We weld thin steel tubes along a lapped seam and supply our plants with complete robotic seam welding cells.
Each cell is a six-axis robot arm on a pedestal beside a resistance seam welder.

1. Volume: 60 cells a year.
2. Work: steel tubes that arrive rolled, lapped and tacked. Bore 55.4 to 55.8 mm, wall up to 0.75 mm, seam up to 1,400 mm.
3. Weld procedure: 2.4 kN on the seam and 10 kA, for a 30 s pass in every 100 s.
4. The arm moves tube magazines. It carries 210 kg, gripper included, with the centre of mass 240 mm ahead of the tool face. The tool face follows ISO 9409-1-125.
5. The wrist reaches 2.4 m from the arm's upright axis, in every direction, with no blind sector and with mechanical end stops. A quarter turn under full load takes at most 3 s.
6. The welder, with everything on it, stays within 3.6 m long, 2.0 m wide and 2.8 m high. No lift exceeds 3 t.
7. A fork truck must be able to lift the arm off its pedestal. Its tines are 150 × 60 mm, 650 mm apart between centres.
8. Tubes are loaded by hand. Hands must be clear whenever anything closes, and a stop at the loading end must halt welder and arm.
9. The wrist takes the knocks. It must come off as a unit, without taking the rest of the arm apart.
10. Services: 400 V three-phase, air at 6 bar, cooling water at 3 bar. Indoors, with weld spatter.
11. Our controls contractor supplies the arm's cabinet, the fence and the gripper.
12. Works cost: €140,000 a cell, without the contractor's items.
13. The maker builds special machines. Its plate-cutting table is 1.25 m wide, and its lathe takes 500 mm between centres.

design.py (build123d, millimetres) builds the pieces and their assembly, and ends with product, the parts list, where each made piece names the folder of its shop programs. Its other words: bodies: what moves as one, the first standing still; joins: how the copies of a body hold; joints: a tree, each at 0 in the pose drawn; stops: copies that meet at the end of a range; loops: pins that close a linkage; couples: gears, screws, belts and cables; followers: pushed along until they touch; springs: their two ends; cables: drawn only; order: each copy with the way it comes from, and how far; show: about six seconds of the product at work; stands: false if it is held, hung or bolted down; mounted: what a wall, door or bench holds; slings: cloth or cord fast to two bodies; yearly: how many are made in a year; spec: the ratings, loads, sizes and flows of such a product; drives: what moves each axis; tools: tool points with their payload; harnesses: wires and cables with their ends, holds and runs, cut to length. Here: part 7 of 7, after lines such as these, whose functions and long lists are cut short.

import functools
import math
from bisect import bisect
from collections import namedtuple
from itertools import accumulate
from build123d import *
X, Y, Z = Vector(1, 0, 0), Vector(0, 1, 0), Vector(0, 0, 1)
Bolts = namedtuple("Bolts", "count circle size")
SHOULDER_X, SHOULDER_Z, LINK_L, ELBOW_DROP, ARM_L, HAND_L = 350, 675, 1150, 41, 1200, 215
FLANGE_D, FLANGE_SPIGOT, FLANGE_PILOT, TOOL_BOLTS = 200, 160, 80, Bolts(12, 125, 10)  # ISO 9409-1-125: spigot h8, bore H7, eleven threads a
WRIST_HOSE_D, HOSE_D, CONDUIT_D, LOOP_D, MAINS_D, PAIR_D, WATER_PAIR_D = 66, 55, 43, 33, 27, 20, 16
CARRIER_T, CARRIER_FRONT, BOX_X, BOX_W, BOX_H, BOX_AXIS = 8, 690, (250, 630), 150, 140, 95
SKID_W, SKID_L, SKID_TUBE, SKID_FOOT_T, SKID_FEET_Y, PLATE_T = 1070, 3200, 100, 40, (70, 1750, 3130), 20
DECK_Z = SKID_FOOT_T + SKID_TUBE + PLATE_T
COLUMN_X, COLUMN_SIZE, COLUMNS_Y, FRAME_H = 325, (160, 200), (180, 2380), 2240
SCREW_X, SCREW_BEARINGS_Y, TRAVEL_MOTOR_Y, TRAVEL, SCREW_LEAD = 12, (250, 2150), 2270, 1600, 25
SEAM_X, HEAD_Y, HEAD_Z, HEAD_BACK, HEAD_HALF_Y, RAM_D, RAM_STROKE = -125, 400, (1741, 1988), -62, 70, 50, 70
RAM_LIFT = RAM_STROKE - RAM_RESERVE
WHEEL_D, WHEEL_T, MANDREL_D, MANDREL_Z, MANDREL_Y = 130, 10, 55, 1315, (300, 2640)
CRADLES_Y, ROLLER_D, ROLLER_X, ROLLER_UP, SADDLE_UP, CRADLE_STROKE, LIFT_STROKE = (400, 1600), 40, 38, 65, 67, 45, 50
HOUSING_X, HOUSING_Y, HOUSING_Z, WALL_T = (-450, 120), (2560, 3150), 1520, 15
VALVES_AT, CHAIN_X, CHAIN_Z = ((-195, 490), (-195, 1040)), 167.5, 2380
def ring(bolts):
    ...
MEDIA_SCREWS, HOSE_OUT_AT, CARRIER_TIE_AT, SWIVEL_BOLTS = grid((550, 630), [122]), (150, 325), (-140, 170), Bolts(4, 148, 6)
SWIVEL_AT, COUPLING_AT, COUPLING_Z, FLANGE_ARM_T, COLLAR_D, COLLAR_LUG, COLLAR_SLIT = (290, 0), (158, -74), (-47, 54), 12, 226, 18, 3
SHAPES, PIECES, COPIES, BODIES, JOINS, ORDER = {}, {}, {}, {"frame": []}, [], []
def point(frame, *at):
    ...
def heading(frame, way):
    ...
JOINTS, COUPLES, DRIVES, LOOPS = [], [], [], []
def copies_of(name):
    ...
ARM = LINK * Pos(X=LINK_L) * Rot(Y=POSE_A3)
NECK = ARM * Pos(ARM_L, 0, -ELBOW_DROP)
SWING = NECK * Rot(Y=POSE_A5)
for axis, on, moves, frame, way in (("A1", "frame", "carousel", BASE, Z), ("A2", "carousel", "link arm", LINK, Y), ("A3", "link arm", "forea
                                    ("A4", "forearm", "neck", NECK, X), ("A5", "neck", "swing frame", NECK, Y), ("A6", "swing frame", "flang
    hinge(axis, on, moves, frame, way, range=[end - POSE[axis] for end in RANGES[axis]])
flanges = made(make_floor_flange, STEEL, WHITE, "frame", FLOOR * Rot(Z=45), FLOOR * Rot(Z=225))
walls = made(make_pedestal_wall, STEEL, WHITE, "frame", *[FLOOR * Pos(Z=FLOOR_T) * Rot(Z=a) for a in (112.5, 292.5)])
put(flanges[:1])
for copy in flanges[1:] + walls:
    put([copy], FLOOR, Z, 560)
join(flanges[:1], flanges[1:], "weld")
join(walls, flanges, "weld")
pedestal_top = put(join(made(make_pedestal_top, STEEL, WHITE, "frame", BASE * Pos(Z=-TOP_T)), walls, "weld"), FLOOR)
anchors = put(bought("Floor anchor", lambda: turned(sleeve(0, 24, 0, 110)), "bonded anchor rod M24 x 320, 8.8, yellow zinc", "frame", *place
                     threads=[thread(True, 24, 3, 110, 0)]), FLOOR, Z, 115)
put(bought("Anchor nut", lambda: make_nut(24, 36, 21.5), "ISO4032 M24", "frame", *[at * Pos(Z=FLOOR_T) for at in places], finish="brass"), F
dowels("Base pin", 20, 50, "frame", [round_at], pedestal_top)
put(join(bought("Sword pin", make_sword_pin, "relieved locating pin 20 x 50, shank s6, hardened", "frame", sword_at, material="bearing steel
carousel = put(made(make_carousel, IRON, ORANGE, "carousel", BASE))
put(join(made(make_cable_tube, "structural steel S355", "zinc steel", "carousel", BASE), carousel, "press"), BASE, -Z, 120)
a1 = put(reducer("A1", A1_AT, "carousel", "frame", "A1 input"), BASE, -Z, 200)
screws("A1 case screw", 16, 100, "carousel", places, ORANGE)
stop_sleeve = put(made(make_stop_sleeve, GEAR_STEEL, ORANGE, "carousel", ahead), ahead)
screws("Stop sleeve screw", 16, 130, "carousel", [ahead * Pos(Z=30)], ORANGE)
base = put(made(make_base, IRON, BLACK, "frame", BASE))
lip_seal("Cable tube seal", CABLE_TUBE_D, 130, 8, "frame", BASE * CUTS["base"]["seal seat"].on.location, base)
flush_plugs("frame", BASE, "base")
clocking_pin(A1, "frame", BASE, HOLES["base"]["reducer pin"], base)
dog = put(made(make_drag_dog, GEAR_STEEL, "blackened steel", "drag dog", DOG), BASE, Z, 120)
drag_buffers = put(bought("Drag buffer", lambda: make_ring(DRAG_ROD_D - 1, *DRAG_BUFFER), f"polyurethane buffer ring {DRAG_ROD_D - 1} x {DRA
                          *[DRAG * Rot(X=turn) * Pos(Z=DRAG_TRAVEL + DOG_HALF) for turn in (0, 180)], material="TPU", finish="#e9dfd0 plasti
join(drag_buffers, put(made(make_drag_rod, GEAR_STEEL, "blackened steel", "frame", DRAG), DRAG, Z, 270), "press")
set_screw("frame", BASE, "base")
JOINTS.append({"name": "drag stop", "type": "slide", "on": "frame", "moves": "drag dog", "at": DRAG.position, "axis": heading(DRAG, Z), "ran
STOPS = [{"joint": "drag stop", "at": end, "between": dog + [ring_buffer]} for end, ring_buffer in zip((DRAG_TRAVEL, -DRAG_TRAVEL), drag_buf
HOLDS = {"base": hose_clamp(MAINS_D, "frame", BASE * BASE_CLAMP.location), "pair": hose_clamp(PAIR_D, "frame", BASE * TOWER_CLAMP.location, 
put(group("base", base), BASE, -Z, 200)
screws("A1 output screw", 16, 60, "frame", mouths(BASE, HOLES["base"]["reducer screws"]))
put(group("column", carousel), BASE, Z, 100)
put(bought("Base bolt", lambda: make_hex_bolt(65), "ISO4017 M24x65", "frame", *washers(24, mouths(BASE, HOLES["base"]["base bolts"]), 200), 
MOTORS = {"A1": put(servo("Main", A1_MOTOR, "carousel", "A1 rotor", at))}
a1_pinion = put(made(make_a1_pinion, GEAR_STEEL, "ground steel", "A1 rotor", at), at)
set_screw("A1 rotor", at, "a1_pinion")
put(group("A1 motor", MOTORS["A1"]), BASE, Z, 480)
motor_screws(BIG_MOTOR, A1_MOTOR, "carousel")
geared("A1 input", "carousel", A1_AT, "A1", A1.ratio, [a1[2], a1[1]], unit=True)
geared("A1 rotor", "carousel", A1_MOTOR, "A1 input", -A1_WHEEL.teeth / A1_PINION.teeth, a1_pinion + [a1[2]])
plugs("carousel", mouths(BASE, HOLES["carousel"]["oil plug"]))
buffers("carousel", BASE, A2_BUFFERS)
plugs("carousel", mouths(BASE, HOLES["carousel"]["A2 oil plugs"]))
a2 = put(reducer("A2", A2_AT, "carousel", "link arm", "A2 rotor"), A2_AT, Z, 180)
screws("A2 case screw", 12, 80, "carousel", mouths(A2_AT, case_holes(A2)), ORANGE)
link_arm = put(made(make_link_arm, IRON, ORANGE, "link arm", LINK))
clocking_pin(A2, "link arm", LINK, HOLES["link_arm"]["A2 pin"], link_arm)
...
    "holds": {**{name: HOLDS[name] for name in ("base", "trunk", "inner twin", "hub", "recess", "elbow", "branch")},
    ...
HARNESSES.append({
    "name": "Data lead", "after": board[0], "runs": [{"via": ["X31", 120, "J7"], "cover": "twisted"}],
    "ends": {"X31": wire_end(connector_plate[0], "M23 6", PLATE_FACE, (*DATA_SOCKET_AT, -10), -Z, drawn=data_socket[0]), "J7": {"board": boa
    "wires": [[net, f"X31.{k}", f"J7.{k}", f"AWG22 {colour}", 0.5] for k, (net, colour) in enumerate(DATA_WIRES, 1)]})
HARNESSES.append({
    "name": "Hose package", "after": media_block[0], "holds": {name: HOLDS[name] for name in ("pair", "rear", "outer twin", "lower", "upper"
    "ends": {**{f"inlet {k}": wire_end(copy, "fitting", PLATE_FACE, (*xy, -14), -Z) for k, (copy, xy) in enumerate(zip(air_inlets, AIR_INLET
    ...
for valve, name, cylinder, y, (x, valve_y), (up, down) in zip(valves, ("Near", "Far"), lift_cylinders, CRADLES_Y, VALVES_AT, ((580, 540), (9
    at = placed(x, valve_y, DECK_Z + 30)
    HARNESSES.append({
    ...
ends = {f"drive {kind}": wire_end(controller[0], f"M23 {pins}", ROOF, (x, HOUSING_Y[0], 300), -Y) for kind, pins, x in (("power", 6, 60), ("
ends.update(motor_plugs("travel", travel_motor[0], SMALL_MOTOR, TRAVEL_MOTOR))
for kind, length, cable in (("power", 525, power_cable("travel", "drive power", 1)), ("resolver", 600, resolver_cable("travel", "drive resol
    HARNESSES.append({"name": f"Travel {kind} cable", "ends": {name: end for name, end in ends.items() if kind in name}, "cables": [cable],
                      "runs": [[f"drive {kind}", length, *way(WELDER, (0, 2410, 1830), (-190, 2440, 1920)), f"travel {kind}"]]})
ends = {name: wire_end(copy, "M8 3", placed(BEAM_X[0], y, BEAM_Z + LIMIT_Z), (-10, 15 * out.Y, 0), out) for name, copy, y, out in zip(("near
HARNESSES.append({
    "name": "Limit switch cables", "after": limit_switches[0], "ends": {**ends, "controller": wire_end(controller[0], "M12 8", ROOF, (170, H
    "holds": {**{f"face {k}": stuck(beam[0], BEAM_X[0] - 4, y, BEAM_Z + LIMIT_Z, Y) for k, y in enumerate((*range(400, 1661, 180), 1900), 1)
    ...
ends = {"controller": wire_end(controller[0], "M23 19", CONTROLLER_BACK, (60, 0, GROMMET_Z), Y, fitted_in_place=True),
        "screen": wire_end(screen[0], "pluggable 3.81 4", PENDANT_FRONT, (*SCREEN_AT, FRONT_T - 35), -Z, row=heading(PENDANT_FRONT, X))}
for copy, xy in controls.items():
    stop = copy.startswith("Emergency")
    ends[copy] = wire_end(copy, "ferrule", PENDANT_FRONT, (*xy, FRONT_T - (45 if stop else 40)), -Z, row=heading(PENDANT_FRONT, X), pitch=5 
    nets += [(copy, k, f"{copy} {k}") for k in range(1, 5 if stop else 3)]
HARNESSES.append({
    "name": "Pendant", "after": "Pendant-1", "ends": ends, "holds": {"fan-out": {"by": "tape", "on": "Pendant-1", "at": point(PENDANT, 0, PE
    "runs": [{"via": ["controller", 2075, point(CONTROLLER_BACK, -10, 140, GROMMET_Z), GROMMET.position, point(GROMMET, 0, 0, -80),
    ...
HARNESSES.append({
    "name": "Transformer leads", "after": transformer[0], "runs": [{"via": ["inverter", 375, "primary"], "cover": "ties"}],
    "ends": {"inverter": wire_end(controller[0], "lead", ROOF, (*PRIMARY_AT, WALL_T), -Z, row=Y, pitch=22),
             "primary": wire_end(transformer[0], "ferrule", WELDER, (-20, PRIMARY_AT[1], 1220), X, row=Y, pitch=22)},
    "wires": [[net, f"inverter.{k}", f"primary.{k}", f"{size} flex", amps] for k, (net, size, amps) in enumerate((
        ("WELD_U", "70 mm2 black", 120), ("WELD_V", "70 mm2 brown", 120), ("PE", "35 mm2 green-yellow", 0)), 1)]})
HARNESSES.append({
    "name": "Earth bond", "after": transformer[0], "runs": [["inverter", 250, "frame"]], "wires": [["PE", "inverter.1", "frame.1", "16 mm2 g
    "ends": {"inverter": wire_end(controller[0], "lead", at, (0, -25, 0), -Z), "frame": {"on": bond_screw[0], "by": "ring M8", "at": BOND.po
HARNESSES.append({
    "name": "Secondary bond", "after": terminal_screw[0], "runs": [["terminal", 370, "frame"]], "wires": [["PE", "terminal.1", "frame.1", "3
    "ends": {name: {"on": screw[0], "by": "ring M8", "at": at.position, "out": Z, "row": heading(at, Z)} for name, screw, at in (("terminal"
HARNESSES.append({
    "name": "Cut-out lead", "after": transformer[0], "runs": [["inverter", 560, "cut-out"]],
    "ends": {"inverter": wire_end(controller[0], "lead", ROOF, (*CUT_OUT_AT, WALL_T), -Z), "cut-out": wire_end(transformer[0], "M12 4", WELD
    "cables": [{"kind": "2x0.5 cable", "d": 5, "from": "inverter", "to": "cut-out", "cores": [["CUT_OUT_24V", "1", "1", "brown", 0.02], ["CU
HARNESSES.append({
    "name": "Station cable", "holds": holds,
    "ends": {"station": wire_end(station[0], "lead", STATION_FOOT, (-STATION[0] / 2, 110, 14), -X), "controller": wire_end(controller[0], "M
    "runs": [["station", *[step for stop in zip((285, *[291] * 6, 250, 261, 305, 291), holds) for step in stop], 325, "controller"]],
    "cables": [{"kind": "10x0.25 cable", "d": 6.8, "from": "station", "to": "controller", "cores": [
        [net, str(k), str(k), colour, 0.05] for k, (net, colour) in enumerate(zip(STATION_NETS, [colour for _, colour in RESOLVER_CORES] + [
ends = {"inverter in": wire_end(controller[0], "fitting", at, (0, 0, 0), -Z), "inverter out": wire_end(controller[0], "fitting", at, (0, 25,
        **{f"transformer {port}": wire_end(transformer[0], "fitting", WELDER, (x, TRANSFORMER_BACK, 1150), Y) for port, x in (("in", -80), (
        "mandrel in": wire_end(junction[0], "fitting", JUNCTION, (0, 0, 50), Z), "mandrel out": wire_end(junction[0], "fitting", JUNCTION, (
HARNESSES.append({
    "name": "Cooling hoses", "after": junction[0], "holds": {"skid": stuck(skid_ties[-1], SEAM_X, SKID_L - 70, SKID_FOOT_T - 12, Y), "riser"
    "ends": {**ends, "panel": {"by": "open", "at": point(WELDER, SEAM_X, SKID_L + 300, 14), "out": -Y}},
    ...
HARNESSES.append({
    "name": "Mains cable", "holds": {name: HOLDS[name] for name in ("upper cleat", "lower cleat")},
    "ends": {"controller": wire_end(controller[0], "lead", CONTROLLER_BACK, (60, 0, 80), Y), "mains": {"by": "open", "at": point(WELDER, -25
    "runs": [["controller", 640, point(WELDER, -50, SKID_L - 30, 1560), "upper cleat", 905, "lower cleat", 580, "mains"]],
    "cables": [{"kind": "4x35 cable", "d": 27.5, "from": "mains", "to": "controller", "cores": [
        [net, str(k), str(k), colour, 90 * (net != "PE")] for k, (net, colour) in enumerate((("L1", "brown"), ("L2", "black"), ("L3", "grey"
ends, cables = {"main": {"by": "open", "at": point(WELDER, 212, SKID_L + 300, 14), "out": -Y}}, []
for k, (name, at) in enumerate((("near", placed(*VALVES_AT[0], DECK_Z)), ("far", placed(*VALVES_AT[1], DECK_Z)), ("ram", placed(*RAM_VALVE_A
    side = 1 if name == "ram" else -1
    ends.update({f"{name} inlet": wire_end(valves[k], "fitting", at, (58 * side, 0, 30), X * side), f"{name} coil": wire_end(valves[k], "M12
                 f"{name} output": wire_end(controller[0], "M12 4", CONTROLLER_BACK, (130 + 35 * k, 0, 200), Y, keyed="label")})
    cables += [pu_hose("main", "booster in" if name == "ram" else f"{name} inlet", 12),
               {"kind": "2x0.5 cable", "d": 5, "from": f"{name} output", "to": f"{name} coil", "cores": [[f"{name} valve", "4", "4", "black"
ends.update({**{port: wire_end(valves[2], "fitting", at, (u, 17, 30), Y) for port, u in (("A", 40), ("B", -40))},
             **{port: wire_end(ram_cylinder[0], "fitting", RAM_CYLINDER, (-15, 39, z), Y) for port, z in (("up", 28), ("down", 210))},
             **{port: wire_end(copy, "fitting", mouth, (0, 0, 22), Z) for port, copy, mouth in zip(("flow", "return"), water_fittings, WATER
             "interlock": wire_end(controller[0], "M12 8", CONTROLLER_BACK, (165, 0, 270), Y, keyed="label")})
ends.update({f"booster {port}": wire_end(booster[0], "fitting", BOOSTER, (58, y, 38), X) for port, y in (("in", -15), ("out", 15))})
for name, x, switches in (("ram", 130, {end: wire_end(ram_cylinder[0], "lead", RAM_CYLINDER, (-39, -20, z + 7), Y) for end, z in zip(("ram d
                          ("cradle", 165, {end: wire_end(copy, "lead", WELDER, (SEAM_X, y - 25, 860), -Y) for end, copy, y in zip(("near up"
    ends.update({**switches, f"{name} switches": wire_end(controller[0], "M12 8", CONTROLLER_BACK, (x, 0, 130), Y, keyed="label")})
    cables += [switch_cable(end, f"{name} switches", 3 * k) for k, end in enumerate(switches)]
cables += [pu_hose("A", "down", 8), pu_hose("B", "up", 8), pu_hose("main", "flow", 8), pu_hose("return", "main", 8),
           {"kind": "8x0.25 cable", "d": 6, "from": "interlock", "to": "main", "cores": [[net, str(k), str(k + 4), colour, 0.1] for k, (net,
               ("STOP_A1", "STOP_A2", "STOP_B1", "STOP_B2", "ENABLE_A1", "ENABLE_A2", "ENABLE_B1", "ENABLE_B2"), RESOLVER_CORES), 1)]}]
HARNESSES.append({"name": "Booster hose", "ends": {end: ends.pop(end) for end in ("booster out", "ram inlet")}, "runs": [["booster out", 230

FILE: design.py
HARNESSES.append({
    "name": "Air and water lines", "ends": ends, "cables": cables,
    "holds": {**{name: HOLDS[name] for name in ("chain foot", "chain head", "cheek")}, "cylinder": stuck(ram_cylinder[0], SEAM_X + 22, HEAD_Y + 51, HEAD_Z[1] + 205, Z),
              "deck": stuck(decks[0], -280, 1520, DECK_Z + 14, Y), "rear deck": stuck(decks[1], 212, 2800, DECK_Z + 16, Y), "beam": stuck(beam_back[0], 220, 1400, FRAME_H + 10, Y),
              "beam end": stuck(beam_back[0], 220, 2480, FRAME_H + 10, Y), "top": stuck(shells[0], HOUSING_X[1] + 14, 3050, 1300, Z), "foot": stuck(shells[0], HOUSING_X[1] + 14, 2640, 500, Z)},
    "runs": [["near inlet", 1170, *way(WELDER, (-350, 560, 220), (-370, 1000, 230), (-330, 1275, 275)), "deck"], ["far inlet", 590, *way(WELDER, (-330, 1110, 220), (-300, 1275, 275)), "deck"],
             ["near coil", 1125, *way(WELDER, (-110, 1000, 230), (-170, 1275, 270)), "deck"], ["far coil", 525, point(WELDER, -220, 1275, 270), "deck"],
             ["booster in", 825, *way(WELDER, (370, 800, FRAME_H + 35), (330, 1050, FRAME_H + 25)), "beam"], ["ram coil", 505, "beam"], *[[f"{name} output", 560, point(WELDER, 245, 3040, 1560), "top"] for name in ("near", "far", "ram")],
             ["interlock", 630, point(WELDER, 245, 3040, 1560), "top"], ["beam", 460, *way(WELDER, (235, 1250, FRAME_H + 30), (205, 1180, FRAME_H + 80), (160, 1250, FRAME_H + 50)), "chain foot"],
             *[[f"{name} switches", 530, point(WELDER, 245, 3040, 1560), "top"] for name in ("ram", "cradle")],
             ["near up", 1805, *way(WELDER, (-20, 340, 800), (70, 700, 300), (-60, 1275, 280)), "deck"], ["far up", 890, *way(WELDER, (-170, 1450, 700), (-260, 1370, 300)), "deck"],
             *[[end, 250, *way(RAM_CYLINDER, (-50, 40, 100), (0, 62, 120)), "cylinder"] for end in ("ram down", "ram up")],
             ["A", 420, "chain foot"], ["B", 420, "chain foot"], in_conduit(25, "chain foot", 1400, *way(WELDER, (CHAIN_X, 1560, 2350), (CHAIN_X, 1400, 2440), (CHAIN_X, 900, 2415)), "chain head"),
             ["chain head", 450, *way(WELDER, (110, 380, 2405), (-60, 420, 2350)), "cylinder"],
             ["cylinder", 300, *way(RAM_CYLINDER, (15, 85, 130), (0, 125, 70)), "up"], ["cylinder", 320, *way(RAM_CYLINDER, (15, 100, 115), (0, 155, 170)), "down"],
             ["cylinder", 425, point(RAM_CYLINDER, 15, 90, 0), "cheek"], *[["cheek", length, point(HEAD, 22, 170, 1570), port] for port, length in (("flow", 435), ("return", 405))],
             *[{"via": via, "cover": "ties"} for via in (
                 ["deck", 1545, *way(WELDER, (-150, 1760, 220), (145, 2000, 285), (212, 2300, 230), (212, 2550, 205)), "rear deck", 775, point(WELDER, 212, SKID_L, 180), "main"],
                 ["beam", 1085, "beam end", 1315, *way(WELDER, (250, 2800, 2120), (260, 3040, 1560)), "top", 950, "foot", 465, "rear deck"])]]})

# The wrist's half of the hose package is sold with its return box, which pays it out as the wrist turns; it is drawn as one length
CABLES = [{"d": WRIST_HOSE_D - 2, "finish": "black rubber", "through": [
    ["forearm", point(CARRIER, *HOSE_OUT_AT, -50), heading(ARM, Z)], ["forearm", point(CARRIER, *HOSE_OUT_AT, 74), heading(ARM, Z)],
    ["forearm", point(CARRIER, 110, 170, 150), heading(ARM, -Y)], *[["forearm", point(CARRIER, x, 0, BOX_AXIS), heading(ARM, X)] for x in BOX_X],
    ["forearm", point(ARM, 930, 220, 90), heading(ARM, Vector(0.5, 0.4, -1).normalized())], ["neck", point(NECK, -90, 290, -30), heading(NECK, X)],
    *[["flange", point(TOOL, *SWIVEL_AT, z), heading(TOOL, Z)] for z in (-50, 74)]]}]
for (u, v), colour, tool_colour in zip(ring(Bolts(4, 32, 0)), ("#b8232f", "#1f57c8", "#2f9a55", "#c9ccd0"), ("black", "#1f5a3c", "black", "#2b3a40")):
    CABLES.append({"d": 14, "finish": f"{colour} plastic", "through": [
        ["forearm", point(CARRIER, HOSE_OUT_AT[0] + u, HOSE_OUT_AT[1] + v, -50), heading(ARM, -Z)], ["forearm", point(CARRIER, 520, 215 + 2 * v, -265 + 2 * u), heading(ARM, X)]]})
    CABLES.append({"d": 18, "finish": f"{tool_colour} plastic", "through": [
        ["flange", point(TOOL, SWIVEL_AT[0] + u, v, 74), heading(TOOL, Z)], ["flange", point(TOOL, 140, v - 50, 218 + u), heading(TOOL, -X)],
        ["flange", point(TOOL, 35 - u, v - 68, 128), heading(TOOL, -Z)], ["flange", point(TOOL, COUPLING_AT[0] - 45, v - 68, 40 - u), heading(TOOL, X)]]})

ROLLED = -math.degrees(TRAVEL / (WHEEL_D / 2))
SHOW = [{"move": {"A1": 55, "A2": 35, "A3": -45, "A5": 120, "ram": RAM_LIFT}, "seconds": 1.3},
        {"move": {"A1": 42, "A2": 72, "A3": -55, "A4": 50, "A5": 70, "A6": -60}, "seconds": 1.1},
        {"move": {"near cradle": CRADLE_STROKE, "far cradle": CRADLE_STROKE, "ram": 0}, "seconds": 0.5},
        {"move": {"travel": TRAVEL, "electrode wheel": ROLLED, "A1": 68, "A2": 48, "A3": -22, "A4": 20, "A5": 60, "A6": 30}, "seconds": 2.2},
        {"move": {"ram": RAM_LIFT, "near cradle": 0, "far cradle": 0, "A1": 0, "A2": 0, "A3": 0, "A4": 0, "A5": 0, "A6": 0}, "seconds": 1.3}]

if __name__ == "__main__":
    assembly = Compound(children=[
        *copies_of("Floor flange"),  # Floor flange
        *copies_of("Pedestal wall"),  # Pedestal wall
        *copies_of("Pedestal top"),  # Pedestal top
        *copies_of("Floor anchor"),  # Floor anchor
        *copies_of("Anchor nut"),  # Anchor nut
        *copies_of("Base pin"),  # Base pin
        *copies_of("Sword pin"),  # Sword pin
        *copies_of("Carousel"),  # Carousel
        *copies_of("Cable tube"),  # Cable tube
        *copies_of("A1 reducer case"),  # A1 reducer case
        *copies_of("A1 reducer carrier"),  # A1 reducer carrier
        *copies_of("A1 reducer input"),  # A1 reducer input
        *copies_of("A1 main bearing"),  # A1 main bearing
        *copies_of("A1 output seal"),  # A1 output seal
        *copies_of("A1 case screw"),  # A1 case screw
        *copies_of("Stop sleeve"),  # Stop sleeve
        *copies_of("Stop sleeve screw"),  # Stop sleeve screw
        *copies_of("Base"),  # Base
        *copies_of("Cable tube seal"),  # Cable tube seal
        *copies_of("Taper plug"),  # Taper plug
        *copies_of("Clocking pin 10"),  # Clocking pin 10
        *copies_of("Drag dog"),  # Drag dog
        *copies_of("Drag buffer"),  # Drag buffer
        *copies_of("Drag rod"),  # Drag rod
        *copies_of("Set screw"),  # Set screw
        *copies_of("Hose clamp 27"),  # Hose clamp 27
        *copies_of("Screw M8x16"),  # Screw M8x16
        *copies_of("Hose clamp 20"),  # Hose clamp 20
        *copies_of("A1 output screw"),  # A1 output screw
        *copies_of("Washer M24"),  # Washer M24
        *copies_of("Base bolt"),  # Base bolt
        *copies_of("Main motor case"),  # Main motor case
        *copies_of("Main motor rotor"),  # Main motor rotor
        *copies_of("Main motor stator"),  # Main motor stator
        *copies_of("Main motor brake"),  # Main motor brake
        *copies_of("Main motor resolver"),  # Main motor resolver
        *copies_of("A1 pinion"),  # A1 pinion
        *copies_of("Motor screw M12"),  # Motor screw M12
        *copies_of("Oil plug"),  # Oil plug
        *copies_of("Stop buffer"),  # Stop buffer
        *copies_of("A2 reducer case"),  # A2 reducer case
        *copies_of("A2 reducer carrier"),  # A2 reducer carrier
        *copies_of("A2 reducer input"),  # A2 reducer input
        *copies_of("A2 main bearing"),  # A2 main bearing
        *copies_of("A2 output seal"),  # A2 output seal
        *copies_of("A2 case screw"),  # A2 case screw
        *copies_of("Link arm"),  # Link arm
        *copies_of("Vent plug"),  # Vent plug
        *copies_of("A2 output screw"),  # A2 output screw
        *copies_of("Forearm"),  # Forearm
        *copies_of("A3 input seal"),  # A3 input seal
        *copies_of("A3 reducer case"),  # A3 reducer case
        *copies_of("A3 reducer carrier"),  # A3 reducer carrier
        *copies_of("A3 reducer input"),  # A3 reducer input
        *copies_of("A3 main bearing"),  # A3 main bearing
        *copies_of("A3 output seal"),  # A3 output seal
        *copies_of("A3 case screw"),  # A3 case screw
        *copies_of("A3 output screw"),  # A3 output screw
        *copies_of("Wrist housing"),  # Wrist housing
        *copies_of("Wrist housing screw"),  # Wrist housing screw
        *copies_of("Shaft seal"),  # Shaft seal
        *copies_of("A4 quill seal"),  # A4 quill seal
        *copies_of("A4 wheel"),  # A4 wheel
        *copies_of("Bearing 6910 outer"),  # Bearing 6910 outer
        *copies_of("Bearing 6910 inner"),  # Bearing 6910 inner
        *copies_of("A5 quill seal"),  # A5 quill seal
        *copies_of("A5 wheel"),  # A5 wheel
        *copies_of("Bearing 6906 outer"),  # Bearing 6906 outer
        *copies_of("Bearing 6906 inner"),  # Bearing 6906 inner
        *copies_of("A6 quill seal"),  # A6 quill seal
        *copies_of("A6 wheel"),  # A6 wheel
        *copies_of("Bearing 6904 outer"),  # Bearing 6904 outer
        *copies_of("Bearing 6904 inner"),  # Bearing 6904 inner
        *copies_of("Cup plug"),  # Cup plug
        *copies_of("Bearing 6905 outer"),  # Bearing 6905 outer
        *copies_of("Bearing 6905 inner"),  # Bearing 6905 inner
        *copies_of("Wrist neck"),  # Wrist neck
        *copies_of("A5 bevel pinion"),  # A5 bevel pinion
        *copies_of("Bearing 3208 outer"),  # Bearing 3208 outer
        *copies_of("Bearing 3208 inner"),  # Bearing 3208 inner
        *copies_of("Bearing 6202 outer"),  # Bearing 6202 outer
        *copies_of("Bearing 6202 inner"),  # Bearing 6202 inner
        *copies_of("Bearing spacer"),  # Bearing spacer
        *copies_of("A4 reducer case"),  # A4 reducer case
        *copies_of("A4 reducer carrier"),  # A4 reducer carrier
        *copies_of("A4 reducer input"),  # A4 reducer input
        *copies_of("A4 main bearing"),  # A4 main bearing
        *copies_of("A4 output seal"),  # A4 output seal
        *copies_of("A4 input seal"),  # A4 input seal
        *copies_of("A4 output screw"),  # A4 output screw
        *copies_of("A5 shaft"),  # A5 shaft
        *copies_of("A5 spline"),  # A5 spline
        *copies_of("A5 steady"),  # A5 steady
        *copies_of("A6 shaft"),  # A6 shaft
        *copies_of("A6 spline"),  # A6 spline
        *copies_of("Shaft steady"),  # Shaft steady
        *copies_of("A4 shaft"),  # A4 shaft
        *copies_of("A4 spline"),  # A4 spline
        *copies_of("Bevel shim"),  # Bevel shim
        *copies_of("A6 bevel gear"),  # A6 bevel gear
        *copies_of("Swing frame"),  # Swing frame
        *copies_of("Clocking pin 6"),  # Clocking pin 6
        *copies_of("Small taper plug"),  # Small taper plug
        *copies_of("Cross shaft"),  # Cross shaft
        *copies_of("Bearing 6302 outer"),  # Bearing 6302 outer
        *copies_of("Bearing 6302 inner"),  # Bearing 6302 inner
        *copies_of("Neck seal"),  # Neck seal
        *copies_of("Cheek seal"),  # Cheek seal
        *copies_of("Bearing 16005 outer"),  # Bearing 16005 outer
        *copies_of("Bearing 16005 inner"),  # Bearing 16005 inner
        *copies_of("Bearing retainer"),  # Bearing retainer
        *copies_of("Screw M5x12"),  # Screw M5x12
        *copies_of("Cross gear"),  # Cross gear
        *copies_of("Circlip"),  # Circlip
        *copies_of("Idler pin"),  # Idler pin
        *copies_of("Idler"),  # Idler
        *copies_of("Bearing 6201 outer"),  # Bearing 6201 outer
        *copies_of("Bearing 6201 inner"),  # Bearing 6201 inner
        *copies_of("Gear cover"),  # Gear cover
        *copies_of("Gear cover screw"),  # Gear cover screw
        *copies_of("A5 reducer case"),  # A5 reducer case
        *copies_of("A5 reducer carrier"),  # A5 reducer carrier
        *copies_of("A5 reducer input"),  # A5 reducer input
        *copies_of("A5 main bearing"),  # A5 main bearing
        *copies_of("A5 output seal"),  # A5 output seal
        *copies_of("A5 input seal"),  # A5 input seal
        *copies_of("A5 bevel wheel"),  # A5 bevel wheel
        *copies_of("A5 output screw"),  # A5 output screw
        *copies_of("Drum cover"),  # Drum cover
        *copies_of("Drum cover screw"),  # Drum cover screw
        *copies_of("A6 case pin"),  # A6 case pin
        *copies_of("A6 reducer case"),  # A6 reducer case
        *copies_of("A6 reducer carrier"),  # A6 reducer carrier
        *copies_of("A6 reducer input"),  # A6 reducer input
        *copies_of("A6 main bearing"),  # A6 main bearing
        *copies_of("A6 output seal"),  # A6 output seal
        *copies_of("A6 case screw"),  # A6 case screw
        *copies_of("Tool flange"),  # Tool flange
        *copies_of("Tool flange screw"),  # Tool flange screw
        *copies_of("A4 case screw"),  # A4 case screw
        *copies_of("Pinion pin"),  # Pinion pin
        *copies_of("Motor plate pin"),  # Motor plate pin
        *copies_of("Motor plate"),  # Motor plate
        *copies_of("Motor plate screw"),  # Motor plate screw
        *copies_of("Wrist motor case"),  # Wrist motor case
        *copies_of("Wrist motor rotor"),  # Wrist motor rotor
        *copies_of("Wrist motor stator"),  # Wrist motor stator
        *copies_of("Wrist motor brake"),  # Wrist motor brake
        *copies_of("Wrist motor resolver"),  # Wrist motor resolver
        *copies_of("A4 pinion"),  # A4 pinion
        *copies_of("Motor screw M8"),  # Motor screw M8
        *copies_of("A5 pinion"),  # A5 pinion
        *copies_of("A6 pinion"),  # A6 pinion
        *copies_of("Balancer eye"),  # Balancer eye
        *copies_of("Balancer barrel"),  # Balancer barrel
        *copies_of("Manifold O-ring"),  # Manifold O-ring
        *copies_of("Manifold"),  # Manifold
        *copies_of("Needle bearing 50"),  # Needle bearing 50
        *copies_of("Grease nipple"),  # Grease nipple
        *copies_of("Balancer rod"),  # Balancer rod
        *copies_of("Balancer piston"),  # Balancer piston
        *copies_of("Piston seal"),  # Piston seal
        *copies_of("Gland O-ring"),  # Gland O-ring
        *copies_of("Balancer gland"),  # Balancer gland
        *copies_of("Rod seal"),  # Rod seal
        *copies_of("Gland bush"),  # Gland bush
        *copies_of("Rod bellows"),  # Rod bellows
        *copies_of("Rod eye"),  # Rod eye
        *copies_of("Needle bearing 40"),  # Needle bearing 40
        *copies_of("Accumulator"),  # Accumulator
        *copies_of("Pressure gauge"),  # Pressure gauge
        *copies_of("Fill valve"),  # Fill valve
        *copies_of("Breather"),  # Breather
        *copies_of("Pivot pin"),  # Pivot pin
        *copies_of("Pivot cap"),  # Pivot cap
        *copies_of("Pin screw"),  # Pin screw
        *copies_of("Rod pin"),  # Rod pin
        *copies_of("Fork foot"),  # Fork foot
        *copies_of("Fork frame"),  # Fork frame
        *copies_of("Fork tie"),  # Fork tie
        *copies_of("Fork pocket screw"),  # Fork pocket screw
        *copies_of("Plate gasket"),  # Plate gasket
        *copies_of("Connector plate"),  # Connector plate
        *copies_of("Motor socket"),  # Motor socket
        *copies_of("Screw M4x10"),  # Screw M4x10
        *copies_of("Data socket"),  # Data socket
        *copies_of("Air fitting"),  # Air fitting
        *copies_of("Earth stud"),  # Earth stud
        *copies_of("Earth nut"),  # Earth nut
        *copies_of("Board stand-off"),  # Board stand-off
        *copies_of("Resolver board"),  # Resolver board
        *copies_of("Screw M3x6"),  # Screw M3x6
        *copies_of("Cable bracket"),  # Cable bracket
        *copies_of("Screw M10x20"),  # Screw M10x20
        *copies_of("Hose clamp 43"),  # Hose clamp 43
        *copies_of("Hose clamp 55"),  # Hose clamp 55
        *copies_of("Twin holder"),  # Twin holder
        *copies_of("Screw M8x20"),  # Screw M8x20
        *copies_of("Hose carrier"),  # Hose carrier
        *copies_of("Screw M10x25"),  # Screw M10x25
        *copies_of("Return box"),  # Return box
        *copies_of("Media block"),  # Media block
        *copies_of("Hose swivel"),  # Hose swivel
        *copies_of("Screw M6x12"),  # Screw M6x12
        *copies_of("Flange arm"),  # Flange arm
        *copies_of("Screw M6x35"),  # Screw M6x35
        *copies_of("Tool coupling"),  # Tool coupling
        *copies_of("Coupling cover"),  # Coupling cover
        *copies_of("Screw M6x16"),  # Screw M6x16
        *copies_of("Tower lid"),  # Tower lid
        *copies_of("Skid rail"),  # Skid rail
        *copies_of("Skid tie"),  # Skid tie
        *copies_of("Skid foot"),  # Skid foot
        *copies_of("Foot gusset"),  # Foot gusset
        *copies_of("Front deck"),  # Front deck
        *copies_of("Rear deck"),  # Rear deck
        *copies_of("Air valve"),  # Air valve
        *copies_of("Table leg"),  # Table leg
        *copies_of("Table tie"),  # Table tie
        *copies_of("Table rail"),  # Table rail
        *copies_of("Table pad"),  # Table pad
        *copies_of("Table top"),  # Table top
        *copies_of("Slot rail"),  # Slot rail
        *copies_of("T-nut"),  # T-nut
        *copies_of("Screw M6x25"),  # Screw M6x25
        *copies_of("Lift cylinder"),  # Lift cylinder
        *copies_of("Lift piston"),  # Lift piston
        *copies_of("Stroke nuts"),  # Stroke nuts
        *copies_of("Screw M8x35"),  # Screw M8x35
        *copies_of("Fixture post"),  # Fixture post
        *copies_of("Rail spacer"),  # Rail spacer
        *copies_of("Fixture base"),  # Fixture base
        *copies_of("Fixture packer"),  # Fixture packer
        *copies_of("Fixture guide"),  # Fixture guide
        *copies_of("Fixture cap"),  # Fixture cap
        *copies_of("Screw M12x80"),  # Screw M12x80
        *copies_of("Screw M8x45"),  # Screw M8x45
        *copies_of("Screw M10x100"),  # Screw M10x100
        *copies_of("Cradle block"),  # Cradle block
        *copies_of("Cradle saddle"),  # Cradle saddle
        *copies_of("Screw M4x35"),  # Screw M4x35
        *copies_of("Cradle cheek"),  # Cradle cheek
        *copies_of("Screw M6x20"),  # Screw M6x20
        *copies_of("Roller pin"),  # Roller pin
        *copies_of("Cradle roller"),  # Cradle roller
        *copies_of("Ball knob"),  # Ball knob
        *copies_of("Station box"),  # Station box
        *copies_of("Station lid"),  # Station lid
        *copies_of("Station emergency stop"),  # Station emergency stop
        *copies_of("Two-hand button"),  # Two-hand button
        *copies_of("Washer M16"),  # Washer M16
        *copies_of("Screw M16x40"),  # Screw M16x40
        *copies_of("Girder"),  # Girder
        *copies_of("Column"),  # Column
        *copies_of("Column foot"),  # Column foot
        *copies_of("Column gusset"),  # Column gusset
        *copies_of("Column cap"),  # Column cap
        *copies_of("Column head"),  # Column head
        *copies_of("Table stay"),  # Table stay
        *copies_of("Stay foot"),  # Stay foot
        *copies_of("Stay back"),  # Stay back
        *copies_of("Beam front"),  # Beam front
        *copies_of("Beam chord"),  # Beam chord
        *copies_of("Beam end"),  # Beam end
        *copies_of("Beam back"),  # Beam back
        *copies_of("Screw M16x35"),  # Screw M16x35
        *copies_of("Busbar packer"),  # Busbar packer
        *copies_of("Busbar"),  # Busbar
        *copies_of("Track foil"),  # Track foil
        *copies_of("Contact track"),  # Contact track
        *copies_of("Spring washer M10"),  # Spring washer M10
        *copies_of("Busbar insulator"),  # Busbar insulator
        *copies_of("Heavy washer M8"),  # Heavy washer M8
        *copies_of("Spring washer M8"),  # Spring washer M8
        *copies_of("Screw M8x50"),  # Screw M8x50
        *copies_of("Guide rail"),  # Guide rail
        *copies_of("Guide block"),  # Guide block
        *copies_of("Limit switch"),  # Limit switch
        *copies_of("Screw M4x12"),  # Screw M4x12
        *copies_of("Carriage plate"),  # Carriage plate
        *copies_of("Nut bracket"),  # Nut bracket
        *copies_of("Screw M6x30"),  # Screw M6x30
        *copies_of("Ball screw"),  # Ball screw
        *copies_of("Ball nut"),  # Ball nut
        *copies_of("Screw bracket"),  # Screw bracket
        *copies_of("Bearing 6004 outer"),  # Bearing 6004 outer
        *copies_of("Bearing 6004 inner"),  # Bearing 6004 inner
        *copies_of("Screw M10x30"),  # Screw M10x30
        *copies_of("Shaft coupling"),  # Shaft coupling
        *copies_of("Motor bracket"),  # Motor bracket
        *copies_of("Bellows plate"),  # Bellows plate
        *copies_of("Head back"),  # Head back
        *copies_of("Ram guide"),  # Ram guide
        *copies_of("Head cheek"),  # Head cheek
        *copies_of("Head roof"),  # Head roof
        *copies_of("Head rib"),  # Head rib
        *copies_of("Chain bracket"),  # Chain bracket
        *copies_of("Ram bush"),  # Ram bush
        *copies_of("Ram cylinder"),  # Ram cylinder
        *copies_of("Ram piston"),  # Ram piston
        *copies_of("Ram barrel"),  # Ram barrel
        *copies_of("Stroke handwheel"),  # Stroke handwheel
        *copies_of("Screw M8x30"),  # Screw M8x30
        *copies_of("Head cover"),  # Head cover
        *copies_of("Cover end"),  # Cover end
        *copies_of("Near bellows"),  # Near bellows
        *copies_of("Screw M4x6"),  # Screw M4x6
        *copies_of("Far bellows"),  # Far bellows
        *copies_of("Carriage hood"),  # Carriage hood
        *copies_of("Travel cover"),  # Travel cover
        *copies_of("Screw M10x40"),  # Screw M10x40
        *copies_of("Air booster"),  # Air booster
        *copies_of("Hose clamp 33"),  # Hose clamp 33
        *copies_of("Hose clamp 16"),  # Hose clamp 16
        *copies_of("Ram"),  # Ram
        *copies_of("Ram key"),  # Ram key
        *copies_of("Lock nut"),  # Lock nut

        *copies_of("Ram foot"),  # Ram foot
        *copies_of("Ram foot bush"),  # Ram foot bush
        *copies_of("Ram insulator"),  # Ram insulator
        *copies_of("Current block"),  # Current block
        *copies_of("Heavy washer M6"),  # Heavy washer M6
        *copies_of("Spring washer M6"),  # Spring washer M6
        *copies_of("Screw M6x45"),  # Screw M6x45
        *copies_of("Screw M8x12"),  # Screw M8x12
        *copies_of("Wheel hanger"),  # Wheel hanger
        *copies_of("Brass plug M10"),  # Brass plug M10
        *copies_of("Hanger foot"),  # Hanger foot
        *copies_of("Screw M8x25"),  # Screw M8x25
        *copies_of("Water fitting"),  # Water fitting
        *copies_of("Leaf brush"),  # Leaf brush
        *copies_of("Brush shoe"),  # Brush shoe
        *copies_of("Brush spring"),  # Brush spring
        *copies_of("Heavy washer M10"),  # Heavy washer M10
        *copies_of("Screw M10x70"),  # Screw M10x70
        *copies_of("Contact bush"),  # Contact bush
        *copies_of("Wave spring"),  # Wave spring
        *copies_of("Wheel axle"),  # Wheel axle
        *copies_of("Bearing 6810 outer"),  # Bearing 6810 outer
        *copies_of("Bearing 6810 inner"),  # Bearing 6810 inner
        *copies_of("Bearing 6805 outer"),  # Bearing 6805 outer
        *copies_of("Bearing 6805 inner"),  # Bearing 6805 inner
        *copies_of("Port O-ring"),  # Port O-ring
        *copies_of("Water head"),  # Water head
        *copies_of("Water lance"),  # Water lance
        *copies_of("Brass plug M8"),  # Brass plug M8
        *copies_of("Lance O-ring"),  # Lance O-ring
        *copies_of("Screw M5x20"),  # Screw M5x20
        *copies_of("Wheel O-ring"),  # Wheel O-ring
        *copies_of("Electrode wheel"),  # Electrode wheel
        *copies_of("Wheel screw"),  # Wheel screw
        *copies_of("Housing floor"),  # Housing floor
        *copies_of("Housing wall"),  # Housing wall
        *copies_of("Housing rib"),  # Housing rib
        *copies_of("Corner post"),  # Corner post
        *copies_of("Housing roof"),  # Housing roof
        *copies_of("Earth screw"),  # Earth screw
        *copies_of("Face panel"),  # Face panel
        *copies_of("Hood front"),  # Hood front
        *copies_of("Hood back"),  # Hood back
        *copies_of("Hood batten"),  # Hood batten
        *copies_of("Hood upright"),  # Hood upright
        *copies_of("Nut strip"),  # Nut strip
        *copies_of("Hood post"),  # Hood post
        *copies_of("Eye bolt"),  # Eye bolt
        *copies_of("Eye nut"),  # Eye nut
        *copies_of("Rating plate"),  # Rating plate
        *copies_of("Hood screw"),  # Hood screw
        *copies_of("Grommet"),  # Grommet
        *copies_of("Weld controller"),  # Weld controller
        *copies_of("Transformer"),  # Transformer
        *copies_of("Busbar strap"),  # Busbar strap
        *copies_of("Mandrel"),  # Mandrel
        *copies_of("Mandrel flange"),  # Mandrel flange
        *copies_of("Water plug"),  # Water plug
        *copies_of("Mandrel insulator"),  # Mandrel insulator
        *copies_of("Insulating bush"),  # Insulating bush
        *copies_of("Heavy washer M12"),  # Heavy washer M12
        *copies_of("Spring washer M12"),  # Spring washer M12
        *copies_of("Mandrel screw"),  # Mandrel screw
        *copies_of("Water junction"),  # Water junction
        *copies_of("Housing shell"),  # Housing shell
        *copies_of("Seam batten"),  # Seam batten
        *copies_of("Pendant arm"),  # Pendant arm
        *copies_of("Pendant"),  # Pendant
        *copies_of("Elbow cap"),  # Elbow cap
        *copies_of("Pendant front"),  # Pendant front
        *copies_of("Touch screen"),  # Touch screen
        *copies_of("Screw M4x8"),  # Screw M4x8
        *copies_of("Amber lamp"),  # Amber lamp
        *copies_of("Start button"),  # Start button
        *copies_of("Stop button"),  # Stop button
        *copies_of("Selector"),  # Selector
        *copies_of("Emergency stop"),  # Emergency stop
        *copies_of("Ring nut"),  # Ring nut
    ])

product = {"name": "Robotic seam welding cell", "yearly": 60, "pieces": PIECES, "bodies": BODIES, "joins": JOINS, "joints": JOINTS, "loops": LOOPS, "couples": COUPLES,
           "stops": STOPS, "followers": FOLLOWERS, "springs": SPRINGS, "slings": SLINGS, "drives": DRIVES, "tools": [{"on": tool_flange[0], "at": point(SWING, HAND_L, 0, 0), "payload_kg": 210}],
           "harnesses": HARNESSES, "cables": CABLES, "order": ORDER, "show": SHOW,
           "stands": False, "mounted": anchors + [copy for copy in BODIES["frame"] if copy.startswith("Skid foot")],
           "spec": {"grams": 4100000,  # the arm's 1068 kg, with estimates of 600 kg for pedestal and dress and 2450 kg for the welder
                    "volts": 400, "mates": [[tool_flange[0], f"PCD {TOOL_BOLTS.circle}"]], "loads": [{"in": barrel[0], "bar": 235}],
                    "flows": [{"of": "water", "bar": 3, "in": point(WATER_AT[0], 0, 0, 20), "out": point(WATER_AT[1], 0, 0, 20), "bore": 5}]}}
